**Hand-over after the visit: robotic fish for pipe inspection, single tail joint**

The customer supplies robotics teaching kits to technical colleges. Its students will programme a small untethered fish that swims at the surface with a beating tail, follows a pipe under water and reports marks on it. They need 150 a year.

What they need:
- Follow white pipes of 75 to 110 mm outside diameter, lying about 200 mm under the surface, round bends of 1 m radius. Report dark bands on the pipe.
- Swim at 0.2 m/s for 2 hours on a charge. Supply 7.4 V nominal, drawing 18 W at most, as the college's battery rules allow.
- Charge from their own 12 to 24 V adapters (5.5 × 2.1 mm plug) without opening the fish.
- Fit a storage box of 600 × 250 mm inside at every setting, fin straight. Mass up to 2.5 kg.
- Float level within 3° and right itself.
- IP68, proved at 1 m for 2 hours, in pool water of 5 to 30 °C. Tutors must be able to find a leak before each launch, on the bench.
- Take a 50 N knock or grab, from any side, on whatever sticks out farthest.
- Start and stop from the poolside, and stop at once by hand. Students will hold the tail while it beats; that must not damage the drive.
- Tutors reach battery and fuse with hand tools, without losing the setting for the pipe.

We're a precision turning and milling shop with bench assembly. At this volume we can pay for two moulding tools at most.

The designer's answer:

Lengths run from the tail axis toward the nose, heights from the hull axis.

**What the water and the students ask of it**

1. **Beat: ±20° at 1 to 2 Hz, within ±60° of travel.** A fin reaching 100 mm behind its axis sweeps 2 × 100 × sin 20° = 68 mm. At a Strouhal number of 0.3 that gives 0.068 × 1 / 0.3 = 0.23 m/s at 1 Hz. The other 40° lets the beat's centre shift, which steers the fish.
2. **The load case is a held tail.** A hand pushing 10 N on the tip, 100 mm from the axis, makes 1 N m. A firmer grip stops the tail altogether, so the drive is sized by stall.

**A hull that floats upright**

3. **A 90 mm round hull, tapering to 68 mm at the stern.** With fin and outriggers the fish displaces about 2.2 litres for 2.05 kg. Round joints suit our lathes and seal with plain O-rings.
4. **Turned ABS, 3 mm wall at the mouths.** Moulded halves would use up both tools. Even a plain 3 mm shell in aluminium would add nearly 0.4 kg (230 cm³ × 1.65 g/cm³), as much as the ballast and trim bar together, and leave no mass for them.
5. **Steel under the tray.** A 16 mm ballast plate lies low in the bore. A 30 × 12 × 36 mm bar slides ±17 mm to set pitch, and two brass weights sit near the stern.

**Turning the tail from a dry motor**

6. **The servo lies lengthwise and drives the upright shaft through 1:1 mitre gears.** An upright servo on the tail axis, with 3 mm walls, has corners 18.5 mm from the axis; the fin's neck swings past at 15 mm. A push rod loses half its lever at 60°.
7. **Standard 6 V servo, 25 kg cm.** After the gears it gives 0.82 N m rated and 2.3 N m at stall. The beat peaks at 20° × 2π × 2 = 251°/s; the servo reaches 420°/s.

| At stall | Load | Limit |
|---|---|---|
| Gear teeth, mean radius 6.7 mm | 2,460 / 6.7 = 367 N | to be tested; module 0.8, case-hardened |
| Gear pin, each shear plane | 2,460 / 6 = 410 N | about 1,400 N |
| Drive bearing 626 nearer the gear, at the servo's full 2,460 N mm | 2,460 / 6.7 × 26.8 / 15.5 = 635 N, about 660 N with the separating force | 950 N static |
| Tail shaft's 4.46 mm square | 2,300 / (0.208 × 4.46³) = 125 MPa shear; about 220 MPa equivalent, as its corners are cut off | 400 MPa yield |

8. **The servo carries torque only.** Two bearings, 15.5 mm apart, carry the drive shaft. The horn is screwed to that shaft, and the servo plugs into it before its own screws are tightened.
9. **A greased twin-lip seal on a ground track.** The shaft's square end is smaller than the lips, so the seal can go on last without being cut.
10. **Hard stops at ±67°.** Two shoulders on the rear cap meet the fin holder. A current shunt lets the controller cut the servo's supply after one second of stall.
11. **Silicone fin, 70 Shore A, 8 mm thick at the root and 1.5 mm at the tip.** Its taper is its spring, and a held blade folds instead of breaking. It is moulded over a stainless plate, because screws can't clamp silicone firmly.

**Seeing the pipe**

12. **Two M18 diffuse switches on each side, on outriggers.** Sensors fixed at the hull's 45 mm radius would suit the 75 mm pipe, but would always see the 110 mm one, whose edge is at 55 mm. The inner sensors set from 40 to 80 mm, so they stand just outside either pipe.
13. **5 mm aluminium arms.** A 50 N sideways knock acts 122.5 mm ahead of the front arm screw. The net section there is 9.5 × 5 mm: 6,125 / 39.6 = 155 MPa, against a yield of about 275 MPa.
14. **A clear polycarbonate dome.** A reflective sensor looks down through it for the dark bands, and the control board's lamps show. A drawn-in shape with a 3 mm wall justifies the second tool.

**Keeping water out of a hull that students open**

15. **Two O-rings at each large joint, one at the dome.** Cord of 2.5 mm in a 1.95 mm gap is squeezed 22%. The screw holes lie in a mouth 1.5 mm wider than the seal bore, so the rings never drag across their edges. The holes in the spigots are blind.
16. **One flat panel for switch, charge port, lamp and cables.** On the curved hull a 20 mm fitting would stand 1.1 mm off at its edges, too much for a 1.5 mm O-ring. The panel lies in a tub welded into the rear body.
17. **A capped M6 port.** Through it a light vacuum shows leaks on the bench. Opened, it lets air in when a joint is pulled apart.
18. **The hull parts at 226 mm.** Both screws of each arm are ahead of that, at 232 and 309.5 mm, so the sensors keep their setting. The fuse then lies open, and the battery, a little more than half inside the front hull, draws out over the power board.

**Power and leads**

19. **A two-cell pack, 7.4 V and 2,000 mAh.** Servo 15 W, sensors and boards about 1.1 W; at 90% conversion that is 17.9 W. The latching switch on the panel cuts every rail and is the hand stop.
20. **Plugs inside the hull that can't be swapped.** Every plug on the power board has its own number of ways. The leads have bights that let the head come out 90 mm. Outside, each sensor has an M8 plug, and one trunk cable a side enters a potted fitting.

**Making, at 150 a year**

- Hull shells, collar, rear cap, dome ring, gland, shafts and the small round pieces: turned, then milled or drilled in jigs where needed. Spigots need lead-ins, and blind holes need wall under the drill point.
- Tub, panel, servo bracket, fin holder: milled; inner corners take the cutter's radius. The holder's square is broached.
- Arms, angles, sensor plates, bands, root plate, tray bracket: laser-cut, and bent or rolled where needed.
- Tray routed; ballast and trim bar sawn from flat bar; arm saddles printed in nylon.
- Dome injection moulded with 1° of draft; fin compression moulded. These are the two tools.
- Bought: servo, horn, gears, bearings, seals, sensors, M8 connectors, switch, battery, antenna, fasteners.

**Assembly**

1. Build the tail shaft with bearings, gear and gland, fit the seal, and screw it into the rear cap from below.
2. Build the drive shaft and servo on the bracket, and screw the bracket to the cap.
3. Weld the tub into the rear body, fit the cap, then screw down the wired panel.
4. Build tray, collar and boards, close the dome with its ring, and push this chassis into the front hull. Hang the trim bar.
5. With the head 90 mm out, plug in the leads; close the joint and draw a vacuum.
6. Fit holder, fin, band and outriggers, then trim in water.

For service, undo the two trunk plugs and free their cables from the arms' clips, then undo the port cap and four screws. Work on the dome, the control board or the ballast plate needs the outriggers off first.

**Check against the brief**

| Target | Verdict |
|---|---|
| 75 to 110 mm pipes | setting range met, 40 to 80 mm; sensing through water to be tested |
| Bends of 1 m, dark bands | to be tested |
| 0.2 m/s | to be tested; estimate 0.23 m/s at 1 Hz |
| 2 hours | to be tested; 14.8 Wh would allow 7.4 W on average, but the charger stops at 8.26 V, short of full |
| 7.4 V, 18 W | voltage met; power to be tested, estimate 17.9 W; if conversion falls below 16.1 / 18 = 89.4%, the servo's supply must be set under 6 V |
| Charging | voltage and pin size met: 12 to 24 V socket under a knob; it sits 5.5 mm down an 11 mm bore, so the college must tell us how thick its plugs' bodies are |
| 600 × 250 mm | met: 545 mm long, 225 mm at the widest setting |
| 2.5 kg | met by estimate, 2.05 kg |
| Level within 3°, self-righting | to be tested |
| IP68 at 1 m for 2 hours | to be tested, at 5 and 30 °C |
| Bench leak check | port provided; pump, gauge and allowed pressure rise still to be specified |
| Pool water | open: arms, angles and sensor plates are bare aluminium under stainless screws, and must be anodised |
| 50 N knock | to be tested; 155 MPa at the arm's screw hole |
| Poolside start and stop | to be tested; by 433 MHz radio |
| Hand stop | met: panel switch |
| Held tail | to be tested |
| Service keeps the setting | met |

Weak spots, still open: the trim bar changes pitch by only about 0.7° each way, so coarse trim needs the brass weights. The antenna stands high in the dome but still under the waterline, which costs radio range; the college must say how far it needs to reach, and if a trial falls short the antenna must move above the water. On a nearly flat battery the servo's supply sags at stall, and its torque with it; the 2-hour run must show that the fish still keeps its speed then. Every battery change breaks a seal, so the vacuum check must follow.

design.py (build123d, millimetres) builds the pieces and their assembly, and ends with product, the parts list, where each made piece names the folder of its shop programs. Its other words: bodies: what moves as one, the first standing still; joins: how the copies of a body hold; joints: a tree, each at 0 in the pose drawn; holds_by: the pair that keeps a setting, or hand, or load; stops: copies that meet at the end of a range; couples: gears, screws, belts and cables; cables: drawn only; order: each copy with the way it comes from, and how far; show: about six seconds of the product at work; comes_out: pulls right out; yearly: how many are made in a year; spec: the ratings, loads, sizes and flows of such a product; drives: what moves each axis; tools: tool points with their payload; balances: it walks, flies, swims or balances. Part 1 of 3:

FILE: design.py
"""Single-joint robotic fish that follows a pipe. Hull sizes run from the tail axis (y = 0) toward the nose (+y), heights from the hull axis."""
import math

from build123d import *


# ---- Screws and seals
M3, M3_CORE, M3_CLEAR, M3_SINK = 3, 2.5, 3.4, 6.8
M4, M4_CORE, M4_CLEAR, M4_SINK = 4, 3.3, 4.5, 9
WASHER_T, NUT_T = 0.5, 2.4
TAP_DEPTH, CORE_DEPTH = 8, 9  # blind M3 holes
INSERT_D, INSERT_L, INSERT_HOLE = 4, 4, 5.8  # brass heat-set inserts M3
ARM_INSERT_D, ARM_INSERT_L, ARM_INSERT_HOLE = 5, 6, 8  # the same, M4
JOINT_INSERT_HOLE, DRILL_POINT = 5.2, 118  # depths are to the full diameter; under the point of a wet hole 1.5 mm or more keeps the hull tight
CORD, GROOVE_DEPTH, GROOVE_W = 2.5, 1.95, 3.3  # hull O-rings, squeezed 22% and fitted with silicone grease
SMALL_CORD, SMALL_DEPTH, SMALL_W = 1.5, 1.15, 2.1  # O-rings of gland and ports, squeezed 23%
SEAT_W = 1.9  # width of a face seat round a threaded stem
RUN_OUT, MOUTH_PLAY, MOUTH_DEPTH = 1.5, 0.6, 1.7  # a port's mouth clears the plain part of its stem
EDGE, LEAD_IN = 0.5, 0.3  # broken edges; lead-in of small seats

# ---- Hull
HULL_D, WALL, STERN_D = 90, 3, 68
HULL_BORE, STERN_BORE = HULL_D - 2 * WALL, STERN_D - 2 * WALL
CAP_Y, STERN_Y, TAPER_Y, JOINT_Y, COLLAR_Y, NOSE_Y = 12, 20, 200, 226, 315, 400
STERN_ARC = ((TAPER_Y - STERN_Y) ** 2 + ((HULL_D - STERN_D) / 2) ** 2) / (HULL_D - STERN_D)  # the taper runs out level
SPIGOT_L, SPIGOT_PLAY, SCREW_SETBACK = 24, 0.2, 5.5
GROOVES_AT = (12.5, 17.5)  # from the spigot's shoulder
LEAD_L, LEAD_ANGLE = 2, 15  # lead-in for the O-rings
LEAD = LEAD_L * math.tan(math.radians(LEAD_ANGLE))
SCREW_LAND, RELIEF = 9, 0.75  # the screw holes lie in a mouth that is wider than the O-rings; a ramp beyond them leads to the seal bore
RAMP_L = RELIEF / math.tan(math.radians(LEAD_ANGLE))
HULL_SEAL, STERN_SEAL = HULL_BORE - 2 * RELIEF, STERN_BORE - 2 * RELIEF
SCREW_ANGLES, ARM_ANGLES = (45, 135, 225, 315), (90, 270)  # from the top, toward +x
PRY_ANGLES, PRY_W, PRY_DEPTH = (105, 255), 8, 1.5  # notches for a screwdriver, which start a joint apart once the port cap is off
SEAM_Y, SEAM_W, SEAM_DEPTH = 286, 0.6, 0.3  # the fine seam behind the head is a turned groove
JOG_ANGLES, JOG_ARC, JOG_L = (315, 45), 22, 8  # on each shoulder it runs forward round a tongue, which is engraved
THROAT_D, THROAT_END, THROAT_LEAD = 68, 12, 2  # bore of the front hull's spigot, which carries the tray
GUIDE_D, GUIDE_L, GUIDE_PLAY = 61, 10, 0.3  # a rib at the throat's rear end; the tray's edges slide in its two slots, which hold it down
GUIDE_LEAD = (THROAT_D - GUIDE_D) / 2
GUIDE_DEPTH = GUIDE_L + GUIDE_LEAD + EDGE

# ---- Head
RING_D, RING_L, RING_LIP, RING_PLAY = 91, 15, 2.8, 0.3  # the lip stands 0.2 off the dome's flange
LAND_D, LAND_L, LAND_STEP = 85, 9, 2  # the step leaves a gap under the dome's flange to pry in
DOME_D, DOME_BORE, DOME_FLANGE, DOME_SKIRT, DOME_ARC, DOME_DRAFT = 81, 75, 3, 13, 75, 1
DOME_Y = COLLAR_Y + LAND_L
DOME_PLAY, DOME_GROOVE, DOME_FILLET = 0.7, 5.5, 0.8  # the ring centres the dome
COLLAR_BORE, WEB_T, WEB_HOLE = 61, 8, 40
PORT_Y, PORT_ANGLE, PORT_D, PORT_H, PORT_CAP_H = 278, -55, 14, 3, 4
PORT_STEM, PORT_STEM_L, PORT_HOLE, PORT_THREAD, PORT_THREAD_L = 10, 11, 10.1, 6, 14  # vacuum test port M6
KEEPER_W, KEEPER_DEPTH = 1.5, 1

# ---- Top recess and panel
RECESS_W, RECESS_FROM, RECESS_TO, LEDGE_Z, RECESS_R, TUB_RIM = 40, 78, 194, 33, 3.5, 2.5
TUB_PLAY, TUB_STEP, TUB_BOTTOM, TUB_TAPER = 0.05, 29, 14, 12  # the recess is a tub, pressed into a tapered seat in the shell and solvent-welded
TUB_FLARE = (HULL_D / 2 - TUB_STEP) * math.tan(math.radians(TUB_TAPER))
PANEL_W, PANEL_L, PANEL_T, PANEL_Y, PANEL_TOP, PANEL_R, PANEL_GAP = 29, 90, 5, 142, 28, 3, 1
FLOOR_Z = PANEL_TOP - PANEL_T
PANEL_SCREWS = [(x, y) for x in (-11, 11) for y in (-41.5, 0, 41.5)]
SWITCH_AT, CHARGE_AT, LAMP_AT, FITTING_AT = -33, -11, 11, 28  # along the panel
PANEL_THREAD, PANEL_PITCH, STEM_L = 12, 1, 7  # M12 x 1 panel ports
WINDOW_W, WINDOW_SPAN, WINDOWS_AT, LAMP_HOLE = 14, 22, (-22, 22), 5.1  # two openings under the panel
WINDOW_LAND = 16.3  # across the inner wall of the groove round each, on which its O-ring is stretched by 1%
FITTING_D, FITTING_H, FITTING_FLATS, FLATS_H = 20, 13, 17, 6
WELL_D, WELL_DEPTH, FITTING_BORE = 13, 6, 8.5  # the potting fills the fitting from end to end
CABLE_D, CABLE_HOLE, CABLE_PITCH, KEEPER_D = 3.5, 3.7, 4.2, 1
POWER_WIRE, SIGNAL_WIRE = 1.5, 1.2  # AWG 22 and 26
CHARGE_D, CHARGE_H = 23, 9
CHARGE_FLATS, CHARGE_FLATS_H = 21, 5  # for a spanner
JACK_THREAD, JACK_FLOOR, KNOB_THREAD_L = 8, 1.5, 5  # DC socket 5.5 x 2.1
KNOB_D, KNOB_H, KNOB_ROUND = 21, 8, 1.5

# ---- Band and trim weights
BAND_FROM, BAND_W, BAND_T, BAND_R = 79, 18, 1.5, 40
LINER_W, LINER_T, LINER_FITTED, LINER_ARC = 16, 2, 1.4, 140  # the ears close on each other and squeeze a foam liner in the lower half by 30%
LINER_R = BAND_R - (LINER_T - LINER_FITTED) / 2
SEAT_RAMP = 6  # the band lies on a level seat, which runs out into the taper
EAR_TIP, EAR_HOLE, EAR_R, EAR_LEAVES = 58, 51, 4, 10  # the ears leave the hull 10 degrees off its middle
BRIDGE_ANGLE, BRIDGE_RUN, BRIDGE_R = 34, 2.2, 3  # the flat across the recess
WEIGHT_D, WEIGHT_H = 10, 16

# ---- Tail drive
APEX_Z = -9  # where the servo's axis meets the tail axis
MODULE, TEETH, GEAR_FACE, BACKLASH = 0.8, 20, 3.7, 0.08  # stock mitre gears, case hardened and greased
GEAR_FRONT, GEAR_BACK, GEAR_MOUNT, GEAR_HUB, PIN_AT = 6, 9, 14, 12, 11.5  # from the apex
PIN_HOLE, PIN_D, PIN_BORE = 2, 2.04, 1.2  # spring pins ISO 8752, 2 x 12; 2.3 across when free
JOURNAL_D, GEAR_BORE = 6.004, 6.02  # k5 in the bearings, a push fit in the gears
TRACK_D, END_D, CONE_L = 5.96, 5.6, 0.7  # the seal's track passes freely through the bearing, and the square end through the seal's lips
SHAFT_D, SHOULDER_D, SPACER_T, SPACER_BORE = 6, 8, 1, 6.1  # both shafts are of cold-drawn bar, which yields at 400 MPa or more
# The holder's slit runs through a corner of the square, so that the pinch closes on all four flats. At stall their edges bear 62 MPa, and the square's root 220
SQUARE, SQUARE_PLAY, SQUARE_TURN = 4.5, 0.04, 45
STUB_D, STUB_L, E_FLOAT = 4.4, 2.2, 0.1  # the stub leads the holder on, and carries the E-clip that keeps it there if the pinch comes loose
E_GROOVE_D, E_GROOVE_W, E_CLIP_D, E_CLIP_T, E_MOUTH = 3.2, 0.65, 7, 0.6, 2.7  # DIN 6799, 3.2
BEARING_D, BEARING_W, BEARING_RELIEF, RELIEF_DEPTH = 13, 5, 10, 0.7  # 686, on the tail shaft: 270 N at stall, against a static rating of 440
DRIVE_BEARING_D, DRIVE_BEARING_W, DRIVE_LIP, SLEEVE_L = 19, 6, 16, 9.5  # 626, on the drive shaft: 660 and 280 N at stall, against 950
SEAT_PLAY, END_FLOAT = 0.01, 0.1  # H7: the outer rings slide in between two shoulders, so that no fitting force passes through the balls
BEARING_SEAT, DRIVE_SEAT = BEARING_D + SEAT_PLAY, DRIVE_BEARING_D + SEAT_PLAY
SEAL_D, SEAL_W, SEAL_LAND = 15, 4, 1  # twin-lip seal 6 x 15 x 4; the room between its lips and the land behind it are packed with grease
BEARING_AT = GEAR_MOUNT + SPACER_T
DRIVE_COLLAR = BEARING_AT + 2 * DRIVE_BEARING_W + SLEEVE_L
GLAND_TOP = APEX_Z - 9
GLAND_BOTTOM = GLAND_TOP - BEARING_W - SEAL_LAND - SEAL_W
GLAND_BORE, GLAND_PLAY, GLAND_FLANGE, GLAND_GROOVE, GLAND_R, LOBE_R = 18, 0.04, 3, 2.6, 11.5, 4.5
GLAND_SCREWS = [(-13.5, 5), (13.5, 5)]
NOSE_BORE, NOSE_PLAY, GEAR_ROOM, GEAR_ROOM_END = 24, 0.05, 17.6, 4
HOLLOW_D, HOLLOW_DEPTH = 45, 11
BRACKET_Y = STERN_Y + SPIGOT_L
BRACKET_D, BRACKET_W, BRACKET_T, BRACKET_HUB, BRACKET_HUB_L, HORN_ROOM, HORN_ROOM_Y = 59, 39, 4, 26, 9, 21.5, 38
BRACKET_SCREWS = [(x, z) for x in (-15, 15) for z in (-20.5, 20.5)]
POST_W, POST_GAP, RIB_SLOT, RIB_DEPTH = 18, 0.4, 3, 2.5
HORN_Y, HORN_D, HORN_T, HORN_HUB, HORN_L, HORN_WEB, HORN_PCD = 43.5, 20, 3, 9, 5, 1.2, 14  # 25-tooth disc horn
FLANGE_T, FLANGE_HOLE, PILOT_D, PILOT_L = 3, 3.2, 3.15, 1
SPLINE_FLOAT = 0.3  # the horn is screwed to the shaft alone; the servo plugs into it, and so finds its place, before its four screws are tightened
SERVO_L, SERVO_W, SERVO_H, SERVO_ALL, SERVO_OFFSET = 40, 20.2, 36.5, 41.7, 10  # standard servo
LUG_L, LUG_W, LUG_FROM, LUG_TO, LUG_PITCH, LUG_ACROSS, LUG_HOLE = 54.4, 19, 24.3, 26.7, 49.5, 10, 4.5
SPLINE_D, SPLINE_ROOT, SPLINE_TEETH, SPLINE_L = 5.9, 5.4, 25, 4
SERVO_Y = HORN_Y + HORN_WEB + SPLINE_FLOAT + SERVO_ALL  # its base
POST_Y = SERVO_Y - LUG_TO
SERVO_SCREWS = [(x * LUG_ACROSS / 2, APEX_Z + SERVO_OFFSET + z * LUG_PITCH / 2) for x in (-1, 1) for z in (-1, 1)]

# ---- Boss, fin holder and fin
TAIL_SET, TAIL_RANGE, TAIL_STOP = -22, 60, 67  # degrees: as drawn, under the controller, at the hard stops, which stay 2 mm clear of the beat
CAP_ROUND, BOSS_R, BOSS_TOP, BOSS_ROUND, BOSS_FILLET = 2.5, 13, 14, 3, 4.5
BOSS_BOTTOM = GLAND_BOTTOM + GLAND_FLANGE
SHOULDER_W, SHOULDER_TOP, BOSS_CORNER = 38, -13, 3  # the stop shoulders
HOLDER_TOP, HOLDER_T, ARM_H, ARM_ROUND, LUG_Y, PINCH_Y, SLIT = GLAND_BOTTOM - 2, 10, 10, 2, 9.5, 5.5, 1
NECK_AT, NECK_END, SLOT_FROM, ROOT_HOLES_AT, ROOT_PITCH, ROOT_HOLE = 20, 29.5, 18.5, 24, 20, 3.2  # behind the tail axis
STOP_Y = HOLDER_T / 2 - NECK_AT * math.cos(math.radians(TAIL_STOP))
FIN_Z, ROOT_H, ROOT_FROM, ROOT_TO, ROOT_T, ROOT_ROUND = -13, 32, 19, 44, 2, 5
KEY_D, KEY_AT, KEY_PITCH, KEY_COUNT = 4, 37.5, 7, 4  # the silicone flows through these holes of the root plate
SLOT_PLAY, HEAD_HOLE = 0.3, 6  # the screws' heads pass through one cheek and clamp the root plate on the other, so that it can't rattle
SLOT_W = ROOT_T + SLOT_PLAY
# Behind the tail axis, half height, thickness. At work the water curls the fin; it is moulded and drawn flat
FIN_ROWS = [(30, 17, 8), (38, 18, 7), (46, 21, 6), (53, 26, 5.2), (60, 33, 4.4), (66, 39, 3.7), (73, 42, 3.1), (80, 40, 2.6), (86, 35, 2.2), (91, 29, 1.9), (96, 20, 1.7), (99, 11, 1.5), (100, 4, 1.5)]
AXIS_Z = max(row[1] for row in FIN_ROWS) - FIN_Z  # the fin's lower lobe touches the floor

# ---- Tray, ballast, battery and boards
TRAY_Z, TRAY_T, TRAY_W, TRAY_FROM, TRAY_ROUND = -22, 3, 51.5, 89, 2
TIP_W, TIP_L = 40, 10  # the tapered tip finds the throat long before the ballast reaches the hull
TRAY_TO = COLLAR_Y - SPIGOT_L
TONGUE_W, TONGUE_L, TONGUE_SCREWS = 30, 16, [(-8, 10), (8, 10)]
SHEET_T, BEND_R = 2, 2
# Wings and ballast pass through the front hull's seal bore with 1.5 mm of room or more
WING_SCREWS, WING_R = [(-34, -8), (34, -8)], 4.5
BALLAST_L, BALLAST_T, BALLAST_W, BALLAST_Y = 50, 16, 60, 264.5
BALLAST_BEVEL, BALLAST_LAND, BALLAST_ROUND, BALLAST_SCREWS = 57, 4, 3, (-15, 15)
BALLAST_WAIST = BALLAST_W - 2 * (BALLAST_T / 2 - BALLAST_LAND) * math.tan(math.radians(BALLAST_BEVEL))  # its width at half height
TRIM_W, TRIM_T, TRIM_L, TRIM_BEVEL, TRIM_Y, TRIM_TRAVEL, TRIM_SCREWS = 30, 12, 36, 30, 145, 17, (-7, 7)  # the fish floats level with the bar in the middle of its slot
TRIM_CLAMP_W, TRIM_CLAMP_L, TRIM_CLAMP_T = 12, 22, 4
BATTERY_W, BATTERY_H, BATTERY_L, BATTERY_Y, PAD_T = 37, 18.5, 68, 208, 2
STRAP_W, STRAP_T, STRAP_SLOT, STRAP_Y = 25, 1, 3, 198  # the strap's end lies outside the throat
BOARD_T, BOARD_HOLE, PILLAR_L, STUD_PILLAR_L, PILLAR_AF = 1.6, 3.2, 8, 12, 5.5
POWER_W, POWER_L, POWER_Y = 50, 74, 133  # it stands out behind the front hull, so that its fuse and plugs lie open when the hull is parted
POWER_HOLES = [(x, y) for x in (-20.5, 20.5) for y in (-33, 33)]
# Ways, x, y; the board's y points aft. No two leads have the same number of ways, and its key ribs keep a plug out of a longer socket
POWER_SOCKETS = {"battery": (4, -11.25, -16), "panel": (6, 6, -16), "servo": (3, 17.9, -24.5), "sensors": (8, -3.3, -24.5), "link": (10, 0, -33), "lamp": (2, -20.2, -24.5)}
# Plug, first and last way. Leads share a plug only if they pass the same opening of the tub, so that the panel goes in and comes out ready wired
SHARED_WAYS = {"switch": ("panel", 1, 2), "charge": ("panel", 5, 6), "right": ("sensors", 1, 4), "left": ("sensors", 5, 8)}
CONTROL_D, CONTROL_PCD = 62, 52
CONTROL_HOLES = [(CONTROL_PCD / 2 * math.sin(math.radians(a)), CONTROL_PCD / 2 * math.cos(math.radians(a))) for a in SCREW_ANGLES]
CONTROL_SOCKETS = {"link": (10, 0, 0)}  # on its back; plugged before the board is screwed on
ANTENNA_AT, ANTENNA_D, ANTENNA_L = (11.5, 21), 4.5, 21
MARK_AT, MARK_W, MARK_L, MARK_H = (0, -23), 14, 7, 9  # it looks down through the dome at the pipe
LOOM_Y, LOOM_Z, LOOM_R, LOOM_BORE, LOOM_PAD, LOOM_PAD_T = 176, 21, 8, 5.5, 12, 1.5  # a clip on each side of the tub holds the leads, whose bight rolls out 90 mm
XH_PITCH, XH_END, XH_W, XH_H, XH_MATED, PLUG_GRIP = 2.5, 2.45, 5.75, 7, 9.8, 0.05  # JST XH, with its friction lock

# ---- Outriggers
ARM_X, ARM_T, ARM_W, BAR_W, ARM_HEAD_Y, ARM_HOLE = 48, 5, 12, 14, 369, 3.6
ANGLE_T, ANGLE_R, TAB_W, PLATE_T = 4, 4, 20, 3  # the angles and sensor plates bear a knock of 50 N on a sensor
ARM_SCREWS_Y = (JOINT_Y + THROAT_END / 2, COLLAR_Y - SCREW_SETBACK)  # both ahead of the joint at which the hull is parted
SADDLE_L, SADDLE_LIP = 11, 1.5
SETTING, HEIGHT_PITCH, SPREAD_PITCH = 20, 20, 10  # each slot gives this much to either side; pitch of its two screws
ANGLE_TOP, HEIGHT_SCREW_Z, TAB_R, BEND_RELIEF = 4, -18, 3, 4
RAIL_Y, RAIL_W, SPREAD_SCREW_X = 389, 14, 59
SENSORS = [(60, 410), (80, 432)]
SENSOR_D, SENSOR_HOLE, SENSOR_RIM, SENSOR_L, SENSOR_Z = 18, 18.5, 12.5, 42, -20  # M18 x 1 barrels
SENSOR_NUT_AF, SENSOR_NUT_T = 22, 4
BOOT_D, BOOT_H, TRIMMER_D = 6, 3, 4  # on the sensor's cable end, under its cap
GUARD_D, GUARD_H, GUARD_THREAD_L, GUARD_DEPTH, GUARD_ROUND = 21, 17, 12.5, 15, 2
SPLICE_Y, SPLICE_T, SPLICE_L, SPLICE_PITCH = 286, 11, 26, 11
PLUG_THREAD, PLUG_NOSE, PLUG_D, PLUG_L = 8, 6, 9, 22  # M8 sensor connectors
CLIP_Y, CLIP_T, CLIP_W, CLIP_UP, CLIP_GAP = 216, 1, 8, 9, 2.6

BASE, TOP = (Align.CENTER, Align.CENTER, Align.MIN), (Align.CENTER, Align.CENTER, Align.MAX)
ALONG = Plane(origin=(0, 0, 0), x_dir=(1, 0, 0), z_dir=(0, 1, 0))  # faces the nose; its y points down


# ---- Sketches and features that several pieces share
def outline(points, plane=Plane.XY):
    """A closed outline. A third number is the radius of the arc that ends there, positive if it turns left."""
    with BuildSketch(plane) as sketch:
        with BuildLine():
            for a, b in zip(points, points[1:] + points[:1]):
                if len(b) == 3:
                    RadiusArc(a[:2], b[:2], -b[2])
                else:
                    Line(a[:2], b)
        make_face()
    return sketch.sketch


def belt(circles):
    """The outline round circles (x, y, r), taken anticlockwise."""
    points = []
    for (x0, y0, r0), (x1, y1, r1) in zip(circles, circles[1:] + circles[:1]):
        a = math.atan2(y1 - y0, x1 - x0) - math.acos((r0 - r1) / math.hypot(x1 - x0, y1 - y0))
        points += [(x0 + r0 * math.cos(a), y0 + r0 * math.sin(a), r0), (x1 + r1 * math.cos(a), y1 + r1 * math.sin(a))]
    return points


def strip(start, heading, steps, t):
    """The section of a bent strip along its middle line: straight lengths and (angle, inside radius), positive to the left."""
    at, a, left, right = Vector(start), heading, [], []
    for step in [0, *steps]:
        radii = (), ()
        if isinstance(step, tuple):
            turn, way = step[0], math.copysign(1, step[0])
            arm = Vector(0, -way * (step[1] + t / 2)).rotate(Axis.Z, a)
            at, a = at - arm + arm.rotate(Axis.Z, turn), a + turn
            radii = (way * (step[1] + t / 2) - t / 2,), (-way * (step[1] + t / 2) - t / 2,)
        else:
            at += Vector(step, 0).rotate(Axis.Z, a)
        side = Vector(0, t / 2).rotate(Axis.Z, a)
        left.append(((at + side).X, (at + side).Y, *radii[0]))
        right.append(((at - side).X, (at - side).Y, radii[1]))
    back = [(*p[:2], *q[2]) for p, q in zip(right[-2::-1], right[::-1])]
    return left + [right[-1][:2]] + back


def radial(r, y, angles):
    """Places on the hull, z pointing outward."""
    return [Rot(0, a, 0) * Pos(0, y, r) for a in angles]


def stern_r(y):
    return HULL_D / 2 - STERN_ARC + math.sqrt(STERN_ARC ** 2 - (TAPER_Y - y) ** 2)


def stern_y(r):
    return TAPER_Y - math.sqrt(STERN_ARC ** 2 - (STERN_ARC - HULL_D / 2 + r) ** 2)


def mouth(bore, at, way):
    """A shell's bore from its end inward: lead-in, the land for the screws, and the ramp to the seal bore."""
    return [(bore / 2 + LEAD, at), (bore / 2, at + way * LEAD_L), (bore / 2, at + way * SCREW_LAND), (bore / 2 - RELIEF, at + way * (SCREW_LAND + RAMP_L))]


def spigot(bore, shoulder, way):
    """A spigot's outline from its end to its shoulder."""
    r, end, land = (bore - SPIGOT_PLAY) / 2, shoulder + way * SPIGOT_L, shoulder + way * (SCREW_LAND - EDGE)
    return [(r - RELIEF - LEAD, end), (r - RELIEF, end - way * LEAD_L), (r - RELIEF, land + way * RAMP_L), (r, land), (r, shoulder)]


def cut_pry_notches(y):
    with Locations(*radial(HULL_BORE / 2, y, PRY_ANGLES)):
        Box(PRY_W, 2 * PRY_DEPTH, 3 * WALL, mode=Mode.SUBTRACT)


def grooves(shoulder, way):
    """The middles of a spigot's two O-ring grooves."""
    return [shoulder + way * (at + GROOVE_W / 2) for at in GROOVES_AT]


def cut_grooves(bore, middles):
    for y in middles:
        root, a, b = bore / 2 - GROOVE_DEPTH, y - GROOVE_W / 2, y + GROOVE_W / 2
        revolve(outline([(root, a), (bore / 2, a), (bore / 2, b), (root, b)]), Axis.Y, mode=Mode.SUBTRACT)


def tap_blind(d=M3, core=M3_CORE):
    Cylinder(d / 2, TAP_DEPTH, align=TOP, mode=Mode.SUBTRACT)
    Cylinder(core / 2, CORE_DEPTH, align=TOP, mode=Mode.SUBTRACT)


def drill_point(d, depth):
    """The cone under a blind hole."""
    with Locations((0, 0, -depth)):
        Cone(0, d / 2, d / 2 / math.tan(math.radians(DRILL_POINT / 2)), align=TOP, mode=Mode.SUBTRACT)


def sink_hole(depth, clear=M3_CLEAR, sink=M3_SINK):
    """A countersunk hole; the cone runs on above the face, which may be curved."""
    with Locations((0, 0, 1)):
        CounterSinkHole(clear / 2, sink / 2 + 1, depth + 1, 90)


def tap_port(d, depth=None):
    """A tapped port with its O-ring seat."""
    CounterBoreHole(d / 2, d / 2 + SEAT_W, SMALL_DEPTH, depth)
    Hole((d + MOUTH_PLAY) / 2, MOUTH_DEPTH)


def cut_flats(across, depth):
    """Two flats for a spanner."""
    with Locations((0, -across), (0, across)):
        Box(across, across, depth, align=TOP, mode=Mode.SUBTRACT)


def stem(d, length):
    """A threaded stem's outline from its end to its shoulder at 0."""
    return [(d / 2 - 0.7, -length), (d / 2, 0.7 - length), (d / 2, 0)]


# ---- Head
def dome_side(inset):
    """The ogive from the skirt to the tip, inset from the outside."""
    lean, tip = math.radians(DOME_DRAFT), NOSE_Y - DOME_Y
    r = DOME_D / 2 - (DOME_SKIRT - DOME_GROOVE) * math.tan(lean)
    cx, cy = r - DOME_ARC * math.cos(lean), DOME_SKIRT - DOME_ARC * math.sin(lean)
    nose = (DOME_ARC ** 2 - cx ** 2 - (tip - cy) ** 2) / (2 * (DOME_ARC - tip + cy))
    big, meet = DOME_ARC - inset, math.atan2(tip - nose - cy, -cx)
    return [(cx + big * math.cos(lean), cy + big * math.sin(lean)), (cx + big * math.cos(meet), cy + big * math.sin(meet), big), (0, tip - inset, nose - inset)]


def dome_outside():
    lean = math.tan(math.radians(DOME_DRAFT))
    r = DOME_D / 2 + (DOME_GROOVE - DOME_FLANGE - DOME_FILLET) * lean
    return [(LAND_D / 2, 0), (LAND_D / 2 - DOME_FLANGE * lean, DOME_FLANGE), (r + DOME_FILLET, DOME_FLANGE), (r, DOME_FLANGE + DOME_FILLET, -DOME_FILLET), *dome_side(0)]


def dome_inside():
    r = DOME_BORE / 2 + (DOME_GROOVE - LEAD_L) * math.tan(math.radians(DOME_DRAFT))
    return [(r + LEAD, 0), (r, LEAD_L), *dome_side(WALL)]


def make_dome():
    with BuildPart() as dome:
        revolve(outline([(0, 0), *dome_outside()]), Axis.Y)
        revolve(outline([(0, 0), *dome_inside()]), Axis.Y, mode=Mode.SUBTRACT)
    return dome.part


RING_OUTSIDE = [(RING_D / 2 - EDGE, 0), (RING_D / 2, EDGE), (RING_D / 2, RING_L - 1), (RING_D / 2 - 1, RING_L)]
RING_INSIDE = [((LAND_D + RING_PLAY) / 2 + EDGE, 0), ((LAND_D + RING_PLAY) / 2, EDGE), ((LAND_D + RING_PLAY) / 2, RING_L - RING_LIP),
               (DOME_D / 2 + RING_PLAY + EDGE, RING_L - RING_LIP), (DOME_D / 2 + RING_PLAY, RING_L - RING_LIP + EDGE), (DOME_D / 2 + RING_PLAY, RING_L)]


def make_dome_ring():
    with BuildPart() as ring:
        revolve(outline(RING_OUTSIDE + RING_INSIDE[::-1]), Axis.Y)
        with Locations(*radial(RING_D / 2, LAND_L / 2, SCREW_ANGLES)):
            sink_hole(2 * WALL)
    return ring.part


COLLAR_END = LAND_L + DOME_SKIRT
COLLAR_GROOVE = LAND_L + DOME_GROOVE + GROOVE_W / 2
COLLAR_REAR = spigot(HULL_BORE, 0, -1) + [(LAND_D / 2, 0)]
COLLAR_FRONT = [((DOME_BORE - DOME_PLAY) / 2 - LEAD, COLLAR_END), ((DOME_BORE - DOME_PLAY) / 2, COLLAR_END - LEAD_L), ((DOME_BORE - DOME_PLAY) / 2, LAND_L),
                (LAND_D / 2 - LAND_STEP, LAND_L), (LAND_D / 2 - LAND_STEP, LAND_L - PRY_DEPTH), (LAND_D / 2, LAND_L - PRY_DEPTH)]
COLLAR_INSIDE = [(COLLAR_BORE / 2 + EDGE, -SPIGOT_L), (COLLAR_BORE / 2, EDGE - SPIGOT_L), (COLLAR_BORE / 2, COLLAR_END - WEB_T),
                 (WEB_HOLE / 2 + EDGE, COLLAR_END - WEB_T), (WEB_HOLE / 2, COLLAR_END - WEB_T + EDGE), (WEB_HOLE / 2, COLLAR_END)]


def make_collar():
    with BuildPart() as collar:
        revolve(outline(COLLAR_REAR + COLLAR_FRONT[::-1] + COLLAR_INSIDE[::-1]), Axis.Y)
        cut_grooves(HULL_SEAL, grooves(0, -1))
        cut_grooves(DOME_BORE, [COLLAR_GROOVE])
        with Locations(*radial((HULL_BORE - SPIGOT_PLAY) / 2, -SCREW_SETBACK, SCREW_ANGLES), *radial(LAND_D / 2, LAND_L / 2, SCREW_ANGLES)):
            tap_blind()
            drill_point(M3_CORE, CORE_DEPTH)
        with Locations(*radial((HULL_BORE - SPIGOT_PLAY) / 2, -SCREW_SETBACK, ARM_ANGLES)):
            Hole(ARM_INSERT_D / 2, ARM_INSERT_HOLE)
            drill_point(ARM_INSERT_D, ARM_INSERT_HOLE)
        with Locations(*[Pos(x, -SPIGOT_L, z) * Rot(90, 0, 0) for x, z in WING_SCREWS]):  # tray bracket
            tap_blind()
        with Locations(*[Pos(x, COLLAR_END, z) * Rot(-90, 0, 0) for x, z in CONTROL_HOLES]):  # board pillars
            Hole(M3 / 2, WEB_T + 1)
    return collar.part


# ---- Hull
FRONT_L = COLLAR_Y - JOINT_Y
FRONT_OUTSIDE = spigot(HULL_BORE, 0, -1) + [(HULL_D / 2, 0), (HULL_D / 2, FRONT_L)]
FRONT_INSIDE = mouth(HULL_BORE, FRONT_L, -1) + [(HULL_SEAL / 2, THROAT_END), (THROAT_D / 2 + THROAT_LEAD, THROAT_END), (THROAT_D / 2, THROAT_END - THROAT_LEAD),
                                                (THROAT_D / 2, GUIDE_L + GUIDE_LEAD - SPIGOT_L), (GUIDE_D / 2, GUIDE_L - SPIGOT_L), (GUIDE_D / 2, -SPIGOT_L)]


def guide_slots():
    """One outline for both slots, on the spigot's end."""
    with BuildSketch(Plane.XZ.offset(SPIGOT_L)) as sketch:
        with Locations((0, TRAY_Z + TRAY_T / 2)):
            SlotCenterToCenter(TRAY_W, TRAY_T + 2 * GUIDE_PLAY)
    return sketch.sketch


def cut_seam_jog(angle):
    y, tip, top, w = SEAM_Y - JOINT_Y, HULL_D / 2 - SEAM_DEPTH, HULL_D / 2 + SEAM_DEPTH, SEAM_W
    sides = [Rot(0, angle + way * JOG_ARC / 2, 0) for way in (-1, 1)]
    for side in sides:
        extrude(side * outline([(0, tip), (w, top), (-w, top)], Plane.XZ.offset(-y)), JOG_L, dir=(0, 1, 0), mode=Mode.SUBTRACT)
    revolve(sides[0] * outline([(y + JOG_L, tip), (y + JOG_L + w, top), (y + JOG_L - w, top)], Plane.YZ), Axis.Y, JOG_ARC, mode=Mode.SUBTRACT)


def make_front_hull():
    with BuildPart() as hull:
        revolve(outline(FRONT_OUTSIDE + FRONT_INSIDE), Axis.Y)
        cut_grooves(HULL_SEAL, grooves(0, -1))
        with Locations(*radial((HULL_BORE - SPIGOT_PLAY) / 2, -SCREW_SETBACK, SCREW_ANGLES)):
            Hole(INSERT_D / 2, JOINT_INSERT_HOLE)
            drill_point(INSERT_D, JOINT_INSERT_HOLE)
        with Locations(*radial(HULL_D / 2, ARM_SCREWS_Y[0] - JOINT_Y, ARM_ANGLES)):
            Hole(ARM_INSERT_D / 2, ARM_INSERT_HOLE)
            drill_point(ARM_INSERT_D, ARM_INSERT_HOLE)
        extrude(guide_slots(), GUIDE_DEPTH, dir=(0, 1, 0), mode=Mode.SUBTRACT)
        with Locations(*radial(HULL_D / 2, FRONT_L - SCREW_SETBACK, SCREW_ANGLES)):
            sink_hole(2 * WALL)
        with Locations(*radial(HULL_D / 2, FRONT_L - SCREW_SETBACK, ARM_ANGLES)):
            Hole(M4_CLEAR / 2, 2 * WALL)
        with Locations(*radial(HULL_D / 2, PORT_Y - JOINT_Y, [PORT_ANGLE])):
            Hole(PORT_HOLE / 2, 2 * WALL)
        cut_pry_notches(FRONT_L)
        for angle in JOG_ANGLES:
            cut_seam_jog(angle)
        with BuildSketch():
            with Locations((HULL_D / 2, SEAM_Y - JOINT_Y)):
                Rectangle(2 * SEAM_DEPTH, SEAM_W)
        revolve(axis=Axis.Y, mode=Mode.SUBTRACT)
    return hull.part


PORT_OUTSIDE = [(PORT_STEM / 2 - EDGE, -PORT_STEM_L), (PORT_STEM / 2, EDGE - PORT_STEM_L), (PORT_STEM / 2, 0), (PORT_D / 2, 0), (PORT_D / 2, PORT_H)]


def make_port_boss():
    with BuildPart() as boss:
        revolve(outline([(0, -PORT_STEM_L), *PORT_OUTSIDE, (0, PORT_H)], Plane.XZ), Axis.Z)
        with Locations((0, 0, PORT_H)):
            tap_port(PORT_THREAD)
    return boss.part


PORT_CAP_OUTSIDE = stem(PORT_THREAD, PORT_THREAD_L) + [(PORT_D / 2, 0), (PORT_D / 2, PORT_CAP_H - EDGE), (PORT_D / 2 - EDGE, PORT_CAP_H)]


def make_port_cap():
    with BuildPart() as cap:
        revolve(outline([(0, -PORT_THREAD_L), *PORT_CAP_OUTSIDE, (0, PORT_CAP_H)], Plane.XZ), Axis.Z)
        with BuildSketch(Plane.XZ):  # groove for the keeper wire
            with Locations((PORT_D / 2, PORT_CAP_H / 2)):
                Rectangle(2 * KEEPER_DEPTH, KEEPER_W)
        revolve(axis=Axis.Z, mode=Mode.SUBTRACT)
    return cap.part


def window(width):
    """The oval of an opening under the panel, or of its seal."""
    with BuildSketch() as sketch:
        SlotCenterToCenter(WINDOW_SPAN, width, rotation=90)
    return sketch.sketch


SEAT_FROM, SEAT_TO = stern_y(BAND_R), BAND_FROM + BAND_W + EDGE
STERN_LAND, STERN_SCREW_Y = STERN_Y + SPIGOT_L + 1, STERN_Y + SCREW_SETBACK
STERN_SCREW_R = stern_r(STERN_SCREW_Y - M3_SINK / 2)  # the heads lie flush at the low side of the taper
REAR_OUTSIDE = [(STERN_D / 2, STERN_Y), (BAND_R, SEAT_FROM, STERN_ARC), (BAND_R, SEAT_TO), (stern_r(SEAT_TO + SEAT_RAMP), SEAT_TO + SEAT_RAMP), (HULL_D / 2, TAPER_Y, STERN_ARC), (HULL_D / 2, JOINT_Y)]
REAR_INSIDE = [*mouth(HULL_BORE, JOINT_Y, -1), (HULL_SEAL / 2, stern_y(HULL_SEAL / 2 + WALL)), (stern_r(SEAT_TO + 2 * SEAT_RAMP) - WALL, SEAT_TO + 2 * SEAT_RAMP, -STERN_ARC),
               (BAND_R - WALL, SEAT_TO + 1), (BAND_R - WALL, SEAT_FROM), (stern_r(STERN_LAND + WALL) - WALL, STERN_LAND + WALL, -STERN_ARC), (STERN_SEAL / 2, STERN_LAND)]
STERN_INSIDE = mouth(STERN_BORE, STERN_Y, 1)


def recess(grow=0.0):
    """The recess from above, grown all round."""
    with BuildSketch() as sketch:
        with Locations((0, (RECESS_FROM + RECESS_TO) / 2)):
            RectangleRounded(RECESS_W + 2 * grow, RECESS_TO - RECESS_FROM + 2 * grow, RECESS_R + grow)
    return sketch.sketch


def panel_plan(grow=0.0):
    with BuildSketch() as sketch:
        RectangleRounded(PANEL_W + 2 * grow, PANEL_L + 2 * grow, PANEL_R + grow)
    return sketch.sketch


def make_rear_body():
    with BuildPart() as body:
        revolve(outline(REAR_OUTSIDE + REAR_INSIDE + STERN_INSIDE[::-1]), Axis.Y)
        extrude(Pos(0, 0, TUB_STEP) * recess(TUB_RIM + TUB_PLAY), HULL_D / 2, taper=-TUB_TAPER, mode=Mode.SUBTRACT)
        with Locations(*radial(STERN_SCREW_R, STERN_SCREW_Y, SCREW_ANGLES), *radial(HULL_D / 2, JOINT_Y - SCREW_SETBACK, SCREW_ANGLES)):
            sink_hole(2 * WALL)
        cut_pry_notches(JOINT_Y)
    return body.part


def make_panel_tub():
    groove = window(WINDOW_LAND + 2 * SMALL_W) - window(WINDOW_LAND)
    with BuildPart() as tub:
        extrude(Pos(0, 0, TUB_STEP) * recess(TUB_RIM), HULL_D / 2, taper=-TUB_TAPER)
        revolve(outline([(0, STERN_Y), *REAR_OUTSIDE, (0, JOINT_Y)]), Axis.Y, mode=Mode.INTERSECT)  # its rim lies flush with the shell
        extrude(Pos(0, PANEL_Y, TUB_BOTTOM) * panel_plan(PANEL_GAP + WALL), TUB_STEP - TUB_BOTTOM)
        extrude(Pos(0, 0, LEDGE_Z) * recess(), HULL_D, mode=Mode.SUBTRACT)
        extrude(Pos(0, PANEL_Y, FLOOR_Z) * panel_plan(PANEL_GAP), HULL_D, mode=Mode.SUBTRACT)
        for y in WINDOWS_AT:
            extrude(Pos(0, PANEL_Y + y) * window(WINDOW_W), HULL_D, mode=Mode.SUBTRACT)
            extrude(Pos(0, PANEL_Y + y, FLOOR_Z) * groove, SMALL_DEPTH, dir=(0, 0, -1), mode=Mode.SUBTRACT)  # O-ring groove
        with Locations(*[(x, PANEL_Y + y, FLOOR_Z) for x, y in PANEL_SCREWS]):
            Hole(INSERT_D / 2, INSERT_HOLE)
    return tub.part


# ---- Top panel
def make_panel():
    with BuildPart() as panel:
        extrude(panel_plan(), -PANEL_T)
        with Locations(*[(0, y) for y in (SWITCH_AT, CHARGE_AT, FITTING_AT)]):
            tap_port(PANEL_THREAD)
        with Locations((0, LAMP_AT)):
            Hole(LAMP_HOLE / 2)
        with Locations(*PANEL_SCREWS):
            Hole(M3_CLEAR / 2)
    return panel.part


FITTING_OUTSIDE = stem(PANEL_THREAD, STEM_L) + [(FITTING_D / 2, 0), (FITTING_D / 2, FITTING_H - 1), (FITTING_D / 2 - 1, FITTING_H)]
CABLE_HOLES = [(-CABLE_PITCH / 2, 0), (CABLE_PITCH / 2, 0)]


def make_cable_fitting():
    with BuildPart() as fitting:
        revolve(outline([(0, -STEM_L), *FITTING_OUTSIDE, (0, FITTING_H)], Plane.XZ), Axis.Z)
        with Locations((0, 0, FITTING_H)):
            CounterBoreHole(FITTING_BORE / 2, WELL_D / 2, WELL_DEPTH)
            cut_flats(FITTING_FLATS, FLATS_H)
    return fitting.part


CHARGE_OUTSIDE = stem(PANEL_THREAD, STEM_L) + [(CHARGE_D / 2, 0), (CHARGE_D / 2, CHARGE_H - EDGE), (CHARGE_D / 2 - EDGE, CHARGE_H)]
CHARGE_TAP = KNOB_THREAD_L + 0.8


def make_charge_port():
    with BuildPart() as port:
        revolve(outline([(0, -STEM_L), *CHARGE_OUTSIDE, (0, CHARGE_H)], Plane.XZ), Axis.Z)
        with Locations((0, 0, CHARGE_H)):
            tap_port(PANEL_THREAD, CHARGE_TAP)
            Hole((PANEL_THREAD - PANEL_PITCH) / 2, CHARGE_H - JACK_FLOOR)
            Hole(JACK_THREAD / 2)
            cut_flats(CHARGE_FLATS, CHARGE_FLATS_H)
    return port.part


KNOB_OUTSIDE = stem(PANEL_THREAD, KNOB_THREAD_L) + [(KNOB_D / 2, 0), (KNOB_D / 2, KNOB_H - KNOB_ROUND), (KNOB_D / 2 - KNOB_ROUND, KNOB_H, KNOB_ROUND)]


def make_knob():
    with BuildPart() as knob:
        revolve(outline([(0, -KNOB_THREAD_L), *KNOB_OUTSIDE, (0, KNOB_H)], Plane.XZ), Axis.Z)
    return knob.part


# ---- Band
def band_steps(bridge):
    """Straights and bends of a band half, from one ear's tip to the other's."""
    radius = BAND_R if bridge else BAND_R + LINER_FITTED
    rise, middle, bend = math.radians(90 - EAR_LEAVES), radius + BAND_T / 2, 1.5 * BAND_T
    run = (middle * math.cos(rise) - BAND_T / 2 - bend * (1 - math.cos(rise))) / math.sin(rise)
    ear = [EAR_TIP - middle * math.sin(rise) - run * math.cos(rise) - bend * math.sin(rise), (90 - EAR_LEAVES, BAND_T), run]
    if not bridge:
        return ear + [(2 * EAR_LEAVES - 180, radius)] + ear[::-1]
    top = math.radians(BRIDGE_ANGLE)
    side = ear + [(EAR_LEAVES + BRIDGE_ANGLE - 90, BAND_R), BRIDGE_RUN, (-BRIDGE_ANGLE, BRIDGE_R)]
    return side + [2 * ((BAND_R - BRIDGE_R) * math.sin(top) - BRIDGE_RUN * math.cos(top))] + side[::-1]


def band_half(bridge):
    with BuildPart() as band:
        extrude(outline(strip((-EAR_TIP, BAND_T / 2), 0, band_steps(bridge), BAND_T), Plane.XZ), BAND_W / 2, both=True)
        fillet([e for e in band.edges().filter_by(Axis.Z) if abs(e.center().X) > EAR_TIP - 0.1], EAR_R)
        with Locations((-EAR_HOLE, 0), (EAR_HOLE, 0)):
            Hole(M3_CLEAR / 2, 2 * BAND_T)
    return band.part


def make_upper_band():
    return band_half(bridge=True)


def make_lower_band():
    return band_half(bridge=False)


def make_band_liner():
    """It starts at its origin and curls upward."""
    with BuildPart() as liner:
        extrude(outline(strip((0, LINER_T / 2), 0, [(LINER_ARC, LINER_R)], LINER_T), Plane.XZ), LINER_W / 2, both=True)
    return liner.part


def make_trim_weight():
    with BuildPart() as weight:
        Cylinder(WEIGHT_D / 2, WEIGHT_H, align=BASE)
        chamfer(weight.edges().filter_by(GeomType.CIRCLE), EDGE)
        Hole(M3 / 2)
    return weight.part


# ---- Rear cap and tail drive
CAP_FRONT = spigot(STERN_BORE, STERN_Y, 1) + [(STERN_D / 2, STERN_Y)]
CAP_RIM = [(STERN_D / 2, CAP_Y + CAP_ROUND), (STERN_D / 2 - CAP_ROUND, CAP_Y, -CAP_ROUND)]
CAP_HOLLOW = [(HOLLOW_D / 2 + EDGE, BRACKET_Y), (HOLLOW_D / 2, BRACKET_Y - EDGE), (HOLLOW_D / 2, BRACKET_Y - HOLLOW_DEPTH)]
SEAT_Z = APEX_Z + BEARING_AT  # underside of the upper bearing
SEAT_TOP = SEAT_Z + BEARING_W + END_FLOAT


def boss_plan():
    """The boss from above: a round nose between the two stop shoulders."""
    y = STOP_Y - BOSS_FILLET
    x, f = math.sqrt((BOSS_R + BOSS_FILLET) ** 2 - y ** 2), BOSS_R / (BOSS_R + BOSS_FILLET)
    w = STERN_D / 2
    return [(-w, CAP_Y), (-w, STOP_Y), (-x, STOP_Y), (-x * f, y * f, -BOSS_FILLET), (x * f, y * f, BOSS_R), (x, STOP_Y, -BOSS_FILLET), (w, STOP_Y), (w, CAP_Y)]


def boss_end():
    """The boss from behind: wide at the shoulders, as narrow as its nose at the top."""
    r, w = BOSS_CORNER, SHOULDER_W / 2 - BOSS_CORNER
    half = [(w, BOSS_BOTTOM + r, r), (w, SHOULDER_TOP, r), (BOSS_R - r + EDGE, BOSS_TOP - r, r)]
    return belt(half + [(-x, z, r) for x, z, r in half[::-1]])


def make_rear_cap():
    with BuildPart() as cap:
        extrude(outline(boss_plan(), Plane.XY.offset(BOSS_BOTTOM)), BOSS_TOP - BOSS_BOTTOM, dir=(0, 0, 1))
        fillet([e for e in cap.edges().group_by(Axis.Z)[-1] if e.center().Y < STOP_Y + 0.1], BOSS_ROUND)
        extrude(outline(boss_end(), Plane.XZ), 2 * BOSS_R, both=True, mode=Mode.INTERSECT)
        revolve(outline([(0, BRACKET_Y - HOLLOW_DEPTH), *CAP_HOLLOW[::-1], *CAP_FRONT, *CAP_RIM, (0, CAP_Y)]), Axis.Y)
        cut_grooves(STERN_SEAL, grooves(STERN_Y, 1))
        # Gear room and upper bearing seat from below, pilot bore of the servo bracket from the front
        revolve(outline([(0, BOSS_BOTTOM), (GLAND_BORE / 2 + EDGE, BOSS_BOTTOM), (GLAND_BORE / 2, BOSS_BOTTOM + EDGE), (GLAND_BORE / 2, SEAT_Z - EDGE), (BEARING_SEAT / 2 + EDGE, SEAT_Z - EDGE),
                         (BEARING_SEAT / 2, SEAT_Z), (BEARING_SEAT / 2, SEAT_TOP), (BEARING_RELIEF / 2, SEAT_TOP), (BEARING_RELIEF / 2, SEAT_TOP + RELIEF_DEPTH), (0, SEAT_TOP + RELIEF_DEPTH)], Plane.XZ),
                Axis.Z, mode=Mode.SUBTRACT)
        with Locations(Pos(0, BRACKET_Y - HOLLOW_DEPTH, APEX_Z) * Rot(-90, 0, 0)):
            CounterSinkHole(NOSE_BORE / 2, NOSE_BORE / 2 + EDGE, BRACKET_Y - HOLLOW_DEPTH - BEARING_AT + END_FLOAT, 90)  # its floor keeps the drive shaft's bearings in
            Hole(GEAR_ROOM / 2, BRACKET_Y - HOLLOW_DEPTH - GEAR_ROOM_END)
        with Locations(*radial((STERN_BORE - SPIGOT_PLAY) / 2, STERN_SCREW_Y, SCREW_ANGLES), *[Pos(x, BRACKET_Y, z) * Rot(-90, 0, 0) for x, z in BRACKET_SCREWS],
                       *[Pos(x, y, BOSS_BOTTOM) * Rot(180, 0, 0) for x, y in GLAND_SCREWS]):
            tap_blind()
    return cap.part


GLAND_H = GLAND_TOP - GLAND_BOTTOM
GLAND_SPIGOT = [((GLAND_BORE - GLAND_PLAY) / 2 - LEAD_IN, GLAND_H), ((GLAND_BORE - GLAND_PLAY) / 2, GLAND_H - 1), ((GLAND_BORE - GLAND_PLAY) / 2, GLAND_FLANGE)]
GLAND_BEARING = [(BEARING_SEAT / 2 + LEAD_IN, GLAND_H), (BEARING_SEAT / 2, GLAND_H - LEAD_IN), (BEARING_SEAT / 2, GLAND_H - BEARING_W), (BEARING_RELIEF / 2, GLAND_H - BEARING_W)]
GLAND_SEAL = [(SEAL_D / 2 + LEAD_IN, 0), (SEAL_D / 2, EDGE), (SEAL_D / 2, SEAL_W), (BEARING_RELIEF / 2, SEAL_W)]
GLAND_RING_Z = GLAND_FLANGE + GLAND_GROOVE + SMALL_W / 2
GLAND_PLAN = belt([(0, 0, GLAND_R), (*GLAND_SCREWS[1], LOBE_R), (0, 0, GLAND_R), (*GLAND_SCREWS[0], LOBE_R)])


def make_seal_gland():
    with BuildPart() as gland:
        extrude(outline(GLAND_PLAN), GLAND_FLANGE, dir=(0, 0, 1))
        revolve(outline([(0, GLAND_H), *GLAND_SPIGOT, (0, GLAND_FLANGE)], Plane.XZ), Axis.Z)
        revolve(outline([(0, 0), *GLAND_SEAL, *GLAND_BEARING[::-1], (0, GLAND_H)], Plane.XZ), Axis.Z, mode=Mode.SUBTRACT)
        with BuildSketch(Plane.XZ):
            with Locations((GLAND_BORE / 2, GLAND_RING_Z)):
                Rectangle(2 * SMALL_DEPTH, SMALL_W)
        revolve(axis=Axis.Z, mode=Mode.SUBTRACT)
        with Locations(*[Pos(x, y) * Rot(180, 0, 0) for x, y in GLAND_SCREWS]):
            sink_hole(GLAND_FLANGE)
    return gland.part


# Both shafts are measured from the gears' apex.
SQUARE_TOP, TAIL_COLLAR = HOLDER_TOP - APEX_Z, GLAND_TOP - APEX_Z
SQUARE_FOOT = SQUARE_TOP - ARM_H

TAIL_END, E_GROOVE_Z = SQUARE_FOOT - STUB_L, SQUARE_FOOT - E_FLOAT - E_GROOVE_W / 2
TAIL_TIP = [(STUB_D / 2 - LEAD_IN, TAIL_END), (STUB_D / 2, TAIL_END + LEAD_IN), (STUB_D / 2, SQUARE_FOOT), (END_D / 2, SQUARE_FOOT + CONE_L)]
TAIL_LOWER = [(END_D / 2, SQUARE_TOP), (TRACK_D / 2, SQUARE_TOP + CONE_L), (TRACK_D / 2, TAIL_COLLAR - BEARING_W - EDGE), (JOURNAL_D / 2, TAIL_COLLAR - BEARING_W),
              (JOURNAL_D / 2, TAIL_COLLAR), (SHOULDER_D / 2, TAIL_COLLAR)]
TAIL_UPPER = [(SHAFT_D / 2 - EDGE, BEARING_AT + BEARING_W), (JOURNAL_D / 2, BEARING_AT + BEARING_W - EDGE), (JOURNAL_D / 2, GEAR_FRONT), (SHOULDER_D / 2, GEAR_FRONT)]


def drill_pin_hole():
    with Locations((0, 0, PIN_AT)):
        Cylinder(PIN_HOLE / 2, 2 * GEAR_HUB, rotation=(0, 90, 0), mode=Mode.SUBTRACT)


def make_tail_shaft():
    with BuildPart() as shaft:
        revolve(outline([(0, TAIL_END), *TAIL_TIP, *TAIL_LOWER, *TAIL_UPPER[::-1], (0, BEARING_AT + BEARING_W)], Plane.XZ), Axis.Z)
        drill_pin_hole()
        with BuildSketch(Plane.XZ):
            with Locations((STUB_D / 2, E_GROOVE_Z)):
                Rectangle(STUB_D - E_GROOVE_D, E_GROOVE_W)
        revolve(axis=Axis.Z, mode=Mode.SUBTRACT)
        with BuildSketch(Plane.XY.offset(SQUARE_FOOT)):
            Circle(SHAFT_D)
            Rectangle(SQUARE - SQUARE_PLAY, SQUARE - SQUARE_PLAY, rotation=SQUARE_TURN, mode=Mode.SUBTRACT)
        extrude(amount=ARM_H, mode=Mode.SUBTRACT)
    return shaft.part


DRIVE_OUTSIDE = [(SHAFT_D / 2 - EDGE, GEAR_FRONT), (JOURNAL_D / 2, GEAR_FRONT + EDGE), (JOURNAL_D / 2, DRIVE_COLLAR), (SHOULDER_D / 2, DRIVE_COLLAR),
                 (SHOULDER_D / 2, HORN_Y - FLANGE_T), (HORN_D / 2, HORN_Y - FLANGE_T), (HORN_D / 2, HORN_Y)]
DRIVE_PILOT = [(PILOT_D / 2 - LEAD_IN, HORN_Y + PILOT_L), (PILOT_D / 2, HORN_Y + PILOT_L - LEAD_IN), (PILOT_D / 2, HORN_Y)]  # centres the horn
HORN_HOLES = [(HORN_PCD / 2, 0), (0, HORN_PCD / 2), (-HORN_PCD / 2, 0), (0, -HORN_PCD / 2)]


def make_drive_shaft():
    with BuildPart() as shaft:
        revolve(outline([(0, GEAR_FRONT), *DRIVE_OUTSIDE, *DRIVE_PILOT[::-1], (0, HORN_Y + PILOT_L)], Plane.XZ), Axis.Z)
        drill_pin_hole()
        with Locations((0, 0, HORN_Y)):
            with Locations(*HORN_HOLES):
                Hole(FLANGE_HOLE / 2, FLANGE_T + 1)
    return shaft.part


def make_gear_spacer():
    with BuildPart() as spacer:
        Cylinder(SHOULDER_D / 2, SPACER_T, align=BASE)
        Hole(SPACER_BORE / 2)
    return spacer.part


def make_bearing_sleeve():
    with BuildPart() as sleeve:
        Cylinder(SHOULDER_D / 2, SLEEVE_L, align=BASE)
        Hole(SPACER_BORE / 2)
    return sleeve.part


def bracket_base():
    with BuildSketch() as base:
        Circle(BRACKET_D / 2)
        Rectangle(BRACKET_W, BRACKET_D + 1, mode=Mode.INTERSECT)
    return base.sketch


def bracket_posts():
    with BuildSketch() as posts:
        Circle(BRACKET_D / 2)
        Rectangle(POST_W, BRACKET_D + 1, mode=Mode.INTERSECT)
        with Locations((0, -APEX_Z - SERVO_OFFSET)):
            Rectangle(BRACKET_D, SERVO_L + 2 * POST_GAP, mode=Mode.SUBTRACT)
    return posts.sketch


def make_servo_bracket():
    """z runs toward the nose from the face that lies on the cap; y points down."""
    nose, top = BEARING_AT - BRACKET_Y, POST_Y - BRACKET_Y
    with BuildPart() as bracket:
        extrude(bracket_base(), BRACKET_T)
        extrude(bracket_posts(), top)
        with Locations((0, -APEX_Z)):
            Cylinder(BRACKET_HUB / 2, BRACKET_HUB_L, align=TOP)
            Cylinder((NOSE_BORE - NOSE_PLAY) / 2, -nose, align=TOP)
        with Locations((0, -APEX_Z, nose)):
            Hole(DRIVE_SEAT / 2, DRIVE_COLLAR - BEARING_AT)
        chamfer(bracket.edges().group_by(Axis.Z)[0], LEAD_IN)
        with Locations((0, -APEX_Z, HORN_ROOM_Y - BRACKET_Y)):
            Cylinder(HORN_ROOM / 2, POST_Y - HORN_ROOM_Y, align=BASE, mode=Mode.SUBTRACT)
            Hole(DRIVE_LIP / 2)
        with Locations(*BRACKET_SCREWS):
            Hole(M3_CLEAR / 2)
        with Locations(*[(x, -z, top) for x, z in SERVO_SCREWS]):
            tap_blind()
        with Locations((0, 0, top)):  # room for the ribs on the servo's lugs
            Box(RIB_SLOT, BRACKET_D + 1, RIB_DEPTH, align=TOP, mode=Mode.SUBTRACT)
    return bracket.part


# ---- Fin
NECK_H = FIN_Z + ROOT_H / 2 - HOLDER_TOP
ROOT_HOLES = (-ROOT_PITCH / 2, ROOT_PITCH / 2)


def neck_plan():
    with BuildSketch() as neck:
        with Locations((0, -NECK_AT)):
            Circle(HOLDER_T / 2)
            Rectangle(HOLDER_T, NECK_END - NECK_AT, align=(Align.CENTER, Align.MAX))
    return neck.sketch


def make_fin_holder():
    """z = 0 is the top of the arm, under the boss."""
    with BuildPart() as holder:
        with Locations((0, (LUG_Y - NECK_END) / 2)):
            Box(HOLDER_T, LUG_Y + NECK_END, ARM_H, align=TOP)
        extrude(neck_plan(), NECK_H)
        fillet([holder.edges().filter_by(Axis.X).group_by(Axis.Z)[0].sort_by(Axis.Y)[k] for k in (0, -1)], ARM_ROUND)
        Box(SQUARE, SQUARE, ARM_H, rotation=(0, 0, SQUARE_TURN), align=TOP, mode=Mode.SUBTRACT)
        Box(SLIT, LUG_Y, ARM_H, align=(Align.CENTER, Align.MIN, Align.MAX), mode=Mode.SUBTRACT)
        with Locations((SLOT_PLAY / 2, -SLOT_FROM)):
            Box(SLOT_W, NECK_END, 2 * NECK_H, align=(Align.CENTER, Align.MAX, Align.CENTER), mode=Mode.SUBTRACT)
        with Locations((SLOT_PLAY / 2, -NECK_END)):  # lead-in of the slot
            Box(*[(SLOT_W / 2 + EDGE) * math.sqrt(2)] * 2, 2 * NECK_H, rotation=(0, 0, 45), mode=Mode.SUBTRACT)
        with Locations(Pos(HOLDER_T / 2, PINCH_Y, -ARM_H / 2) * Rot(0, 90, 0)):
            Hole(M3 / 2)
            Hole(M3_CLEAR / 2, HOLDER_T / 2)
        with Locations(*[Pos(HOLDER_T / 2, -ROOT_HOLES_AT, FIN_Z - HOLDER_TOP + z) * Rot(0, 90, 0) for z in ROOT_HOLES]):
            Hole(M3 / 2)
            Hole(HEAD_HOLE / 2, HOLDER_T / 2)
    return holder.part


def make_root_plate():
    """Fin pieces lie flat: x runs aft from the tail axis, y across the fin."""
    with BuildPart() as plate:
        with BuildSketch() as root:
            with Locations(((ROOT_FROM + ROOT_TO) / 2, 0)):
                Rectangle(ROOT_TO - ROOT_FROM, ROOT_H - 2)
            fillet(root.vertices().group_by(Axis.X)[-1], ROOT_ROUND)
            fillet(root.vertices().group_by(Axis.X)[0], 1)
            with Locations(*[(ROOT_HOLES_AT, y) for y in ROOT_HOLES]):
                Circle(ROOT_HOLE / 2, mode=Mode.SUBTRACT)
            with Locations((KEY_AT, 0)):
                with GridLocations(0, KEY_PITCH, 1, KEY_COUNT):
                    Circle(KEY_D / 2, mode=Mode.SUBTRACT)
        extrude(amount=ROOT_T / 2, both=True)
    return plate.part


def fin_half():
    """One side of the blade, lofted through sections with round edges."""
    sections = [outline([(h, 0), (h - t / 2, t / 2, t / 2), (t / 2 - h, t / 2), (-h, 0, t / 2)], Plane.YZ.offset(x)).face() for x, h, t in FIN_ROWS]
    with BuildPart() as half:
        loft(sections)
    return half.part


def make_fin():
    """Solid silicone of 70 Shore A, bonded and keyed to the primed root plate. Its taper alone gives its spring: the tip curls 20 degrees in the beat,
    and a blade that is held at stall folds over at 40% strain, a fifth of what it bears, and springs back."""
    half, insert = fin_half(), make_root_plate()
    with BuildPart() as fin:
        add(half)
        mirror(about=Plane.XY)
        add(insert, mode=Mode.SUBTRACT)
    return fin.part


# ---- Tray and what it carries
STRAP_SLOTS = [(side * (BATTERY_W + STRAP_SLOT) / 2, STRAP_Y) for side in (-1, 1)]
PILLAR_SPOTS, TONGUE_SPOTS = [(x, POWER_Y + y) for x, y in POWER_HOLES], [(x, TRAY_TO + y) for x, y in TONGUE_SCREWS]
BALLAST_SPOTS = [(0, BALLAST_Y + y) for y in BALLAST_SCREWS]
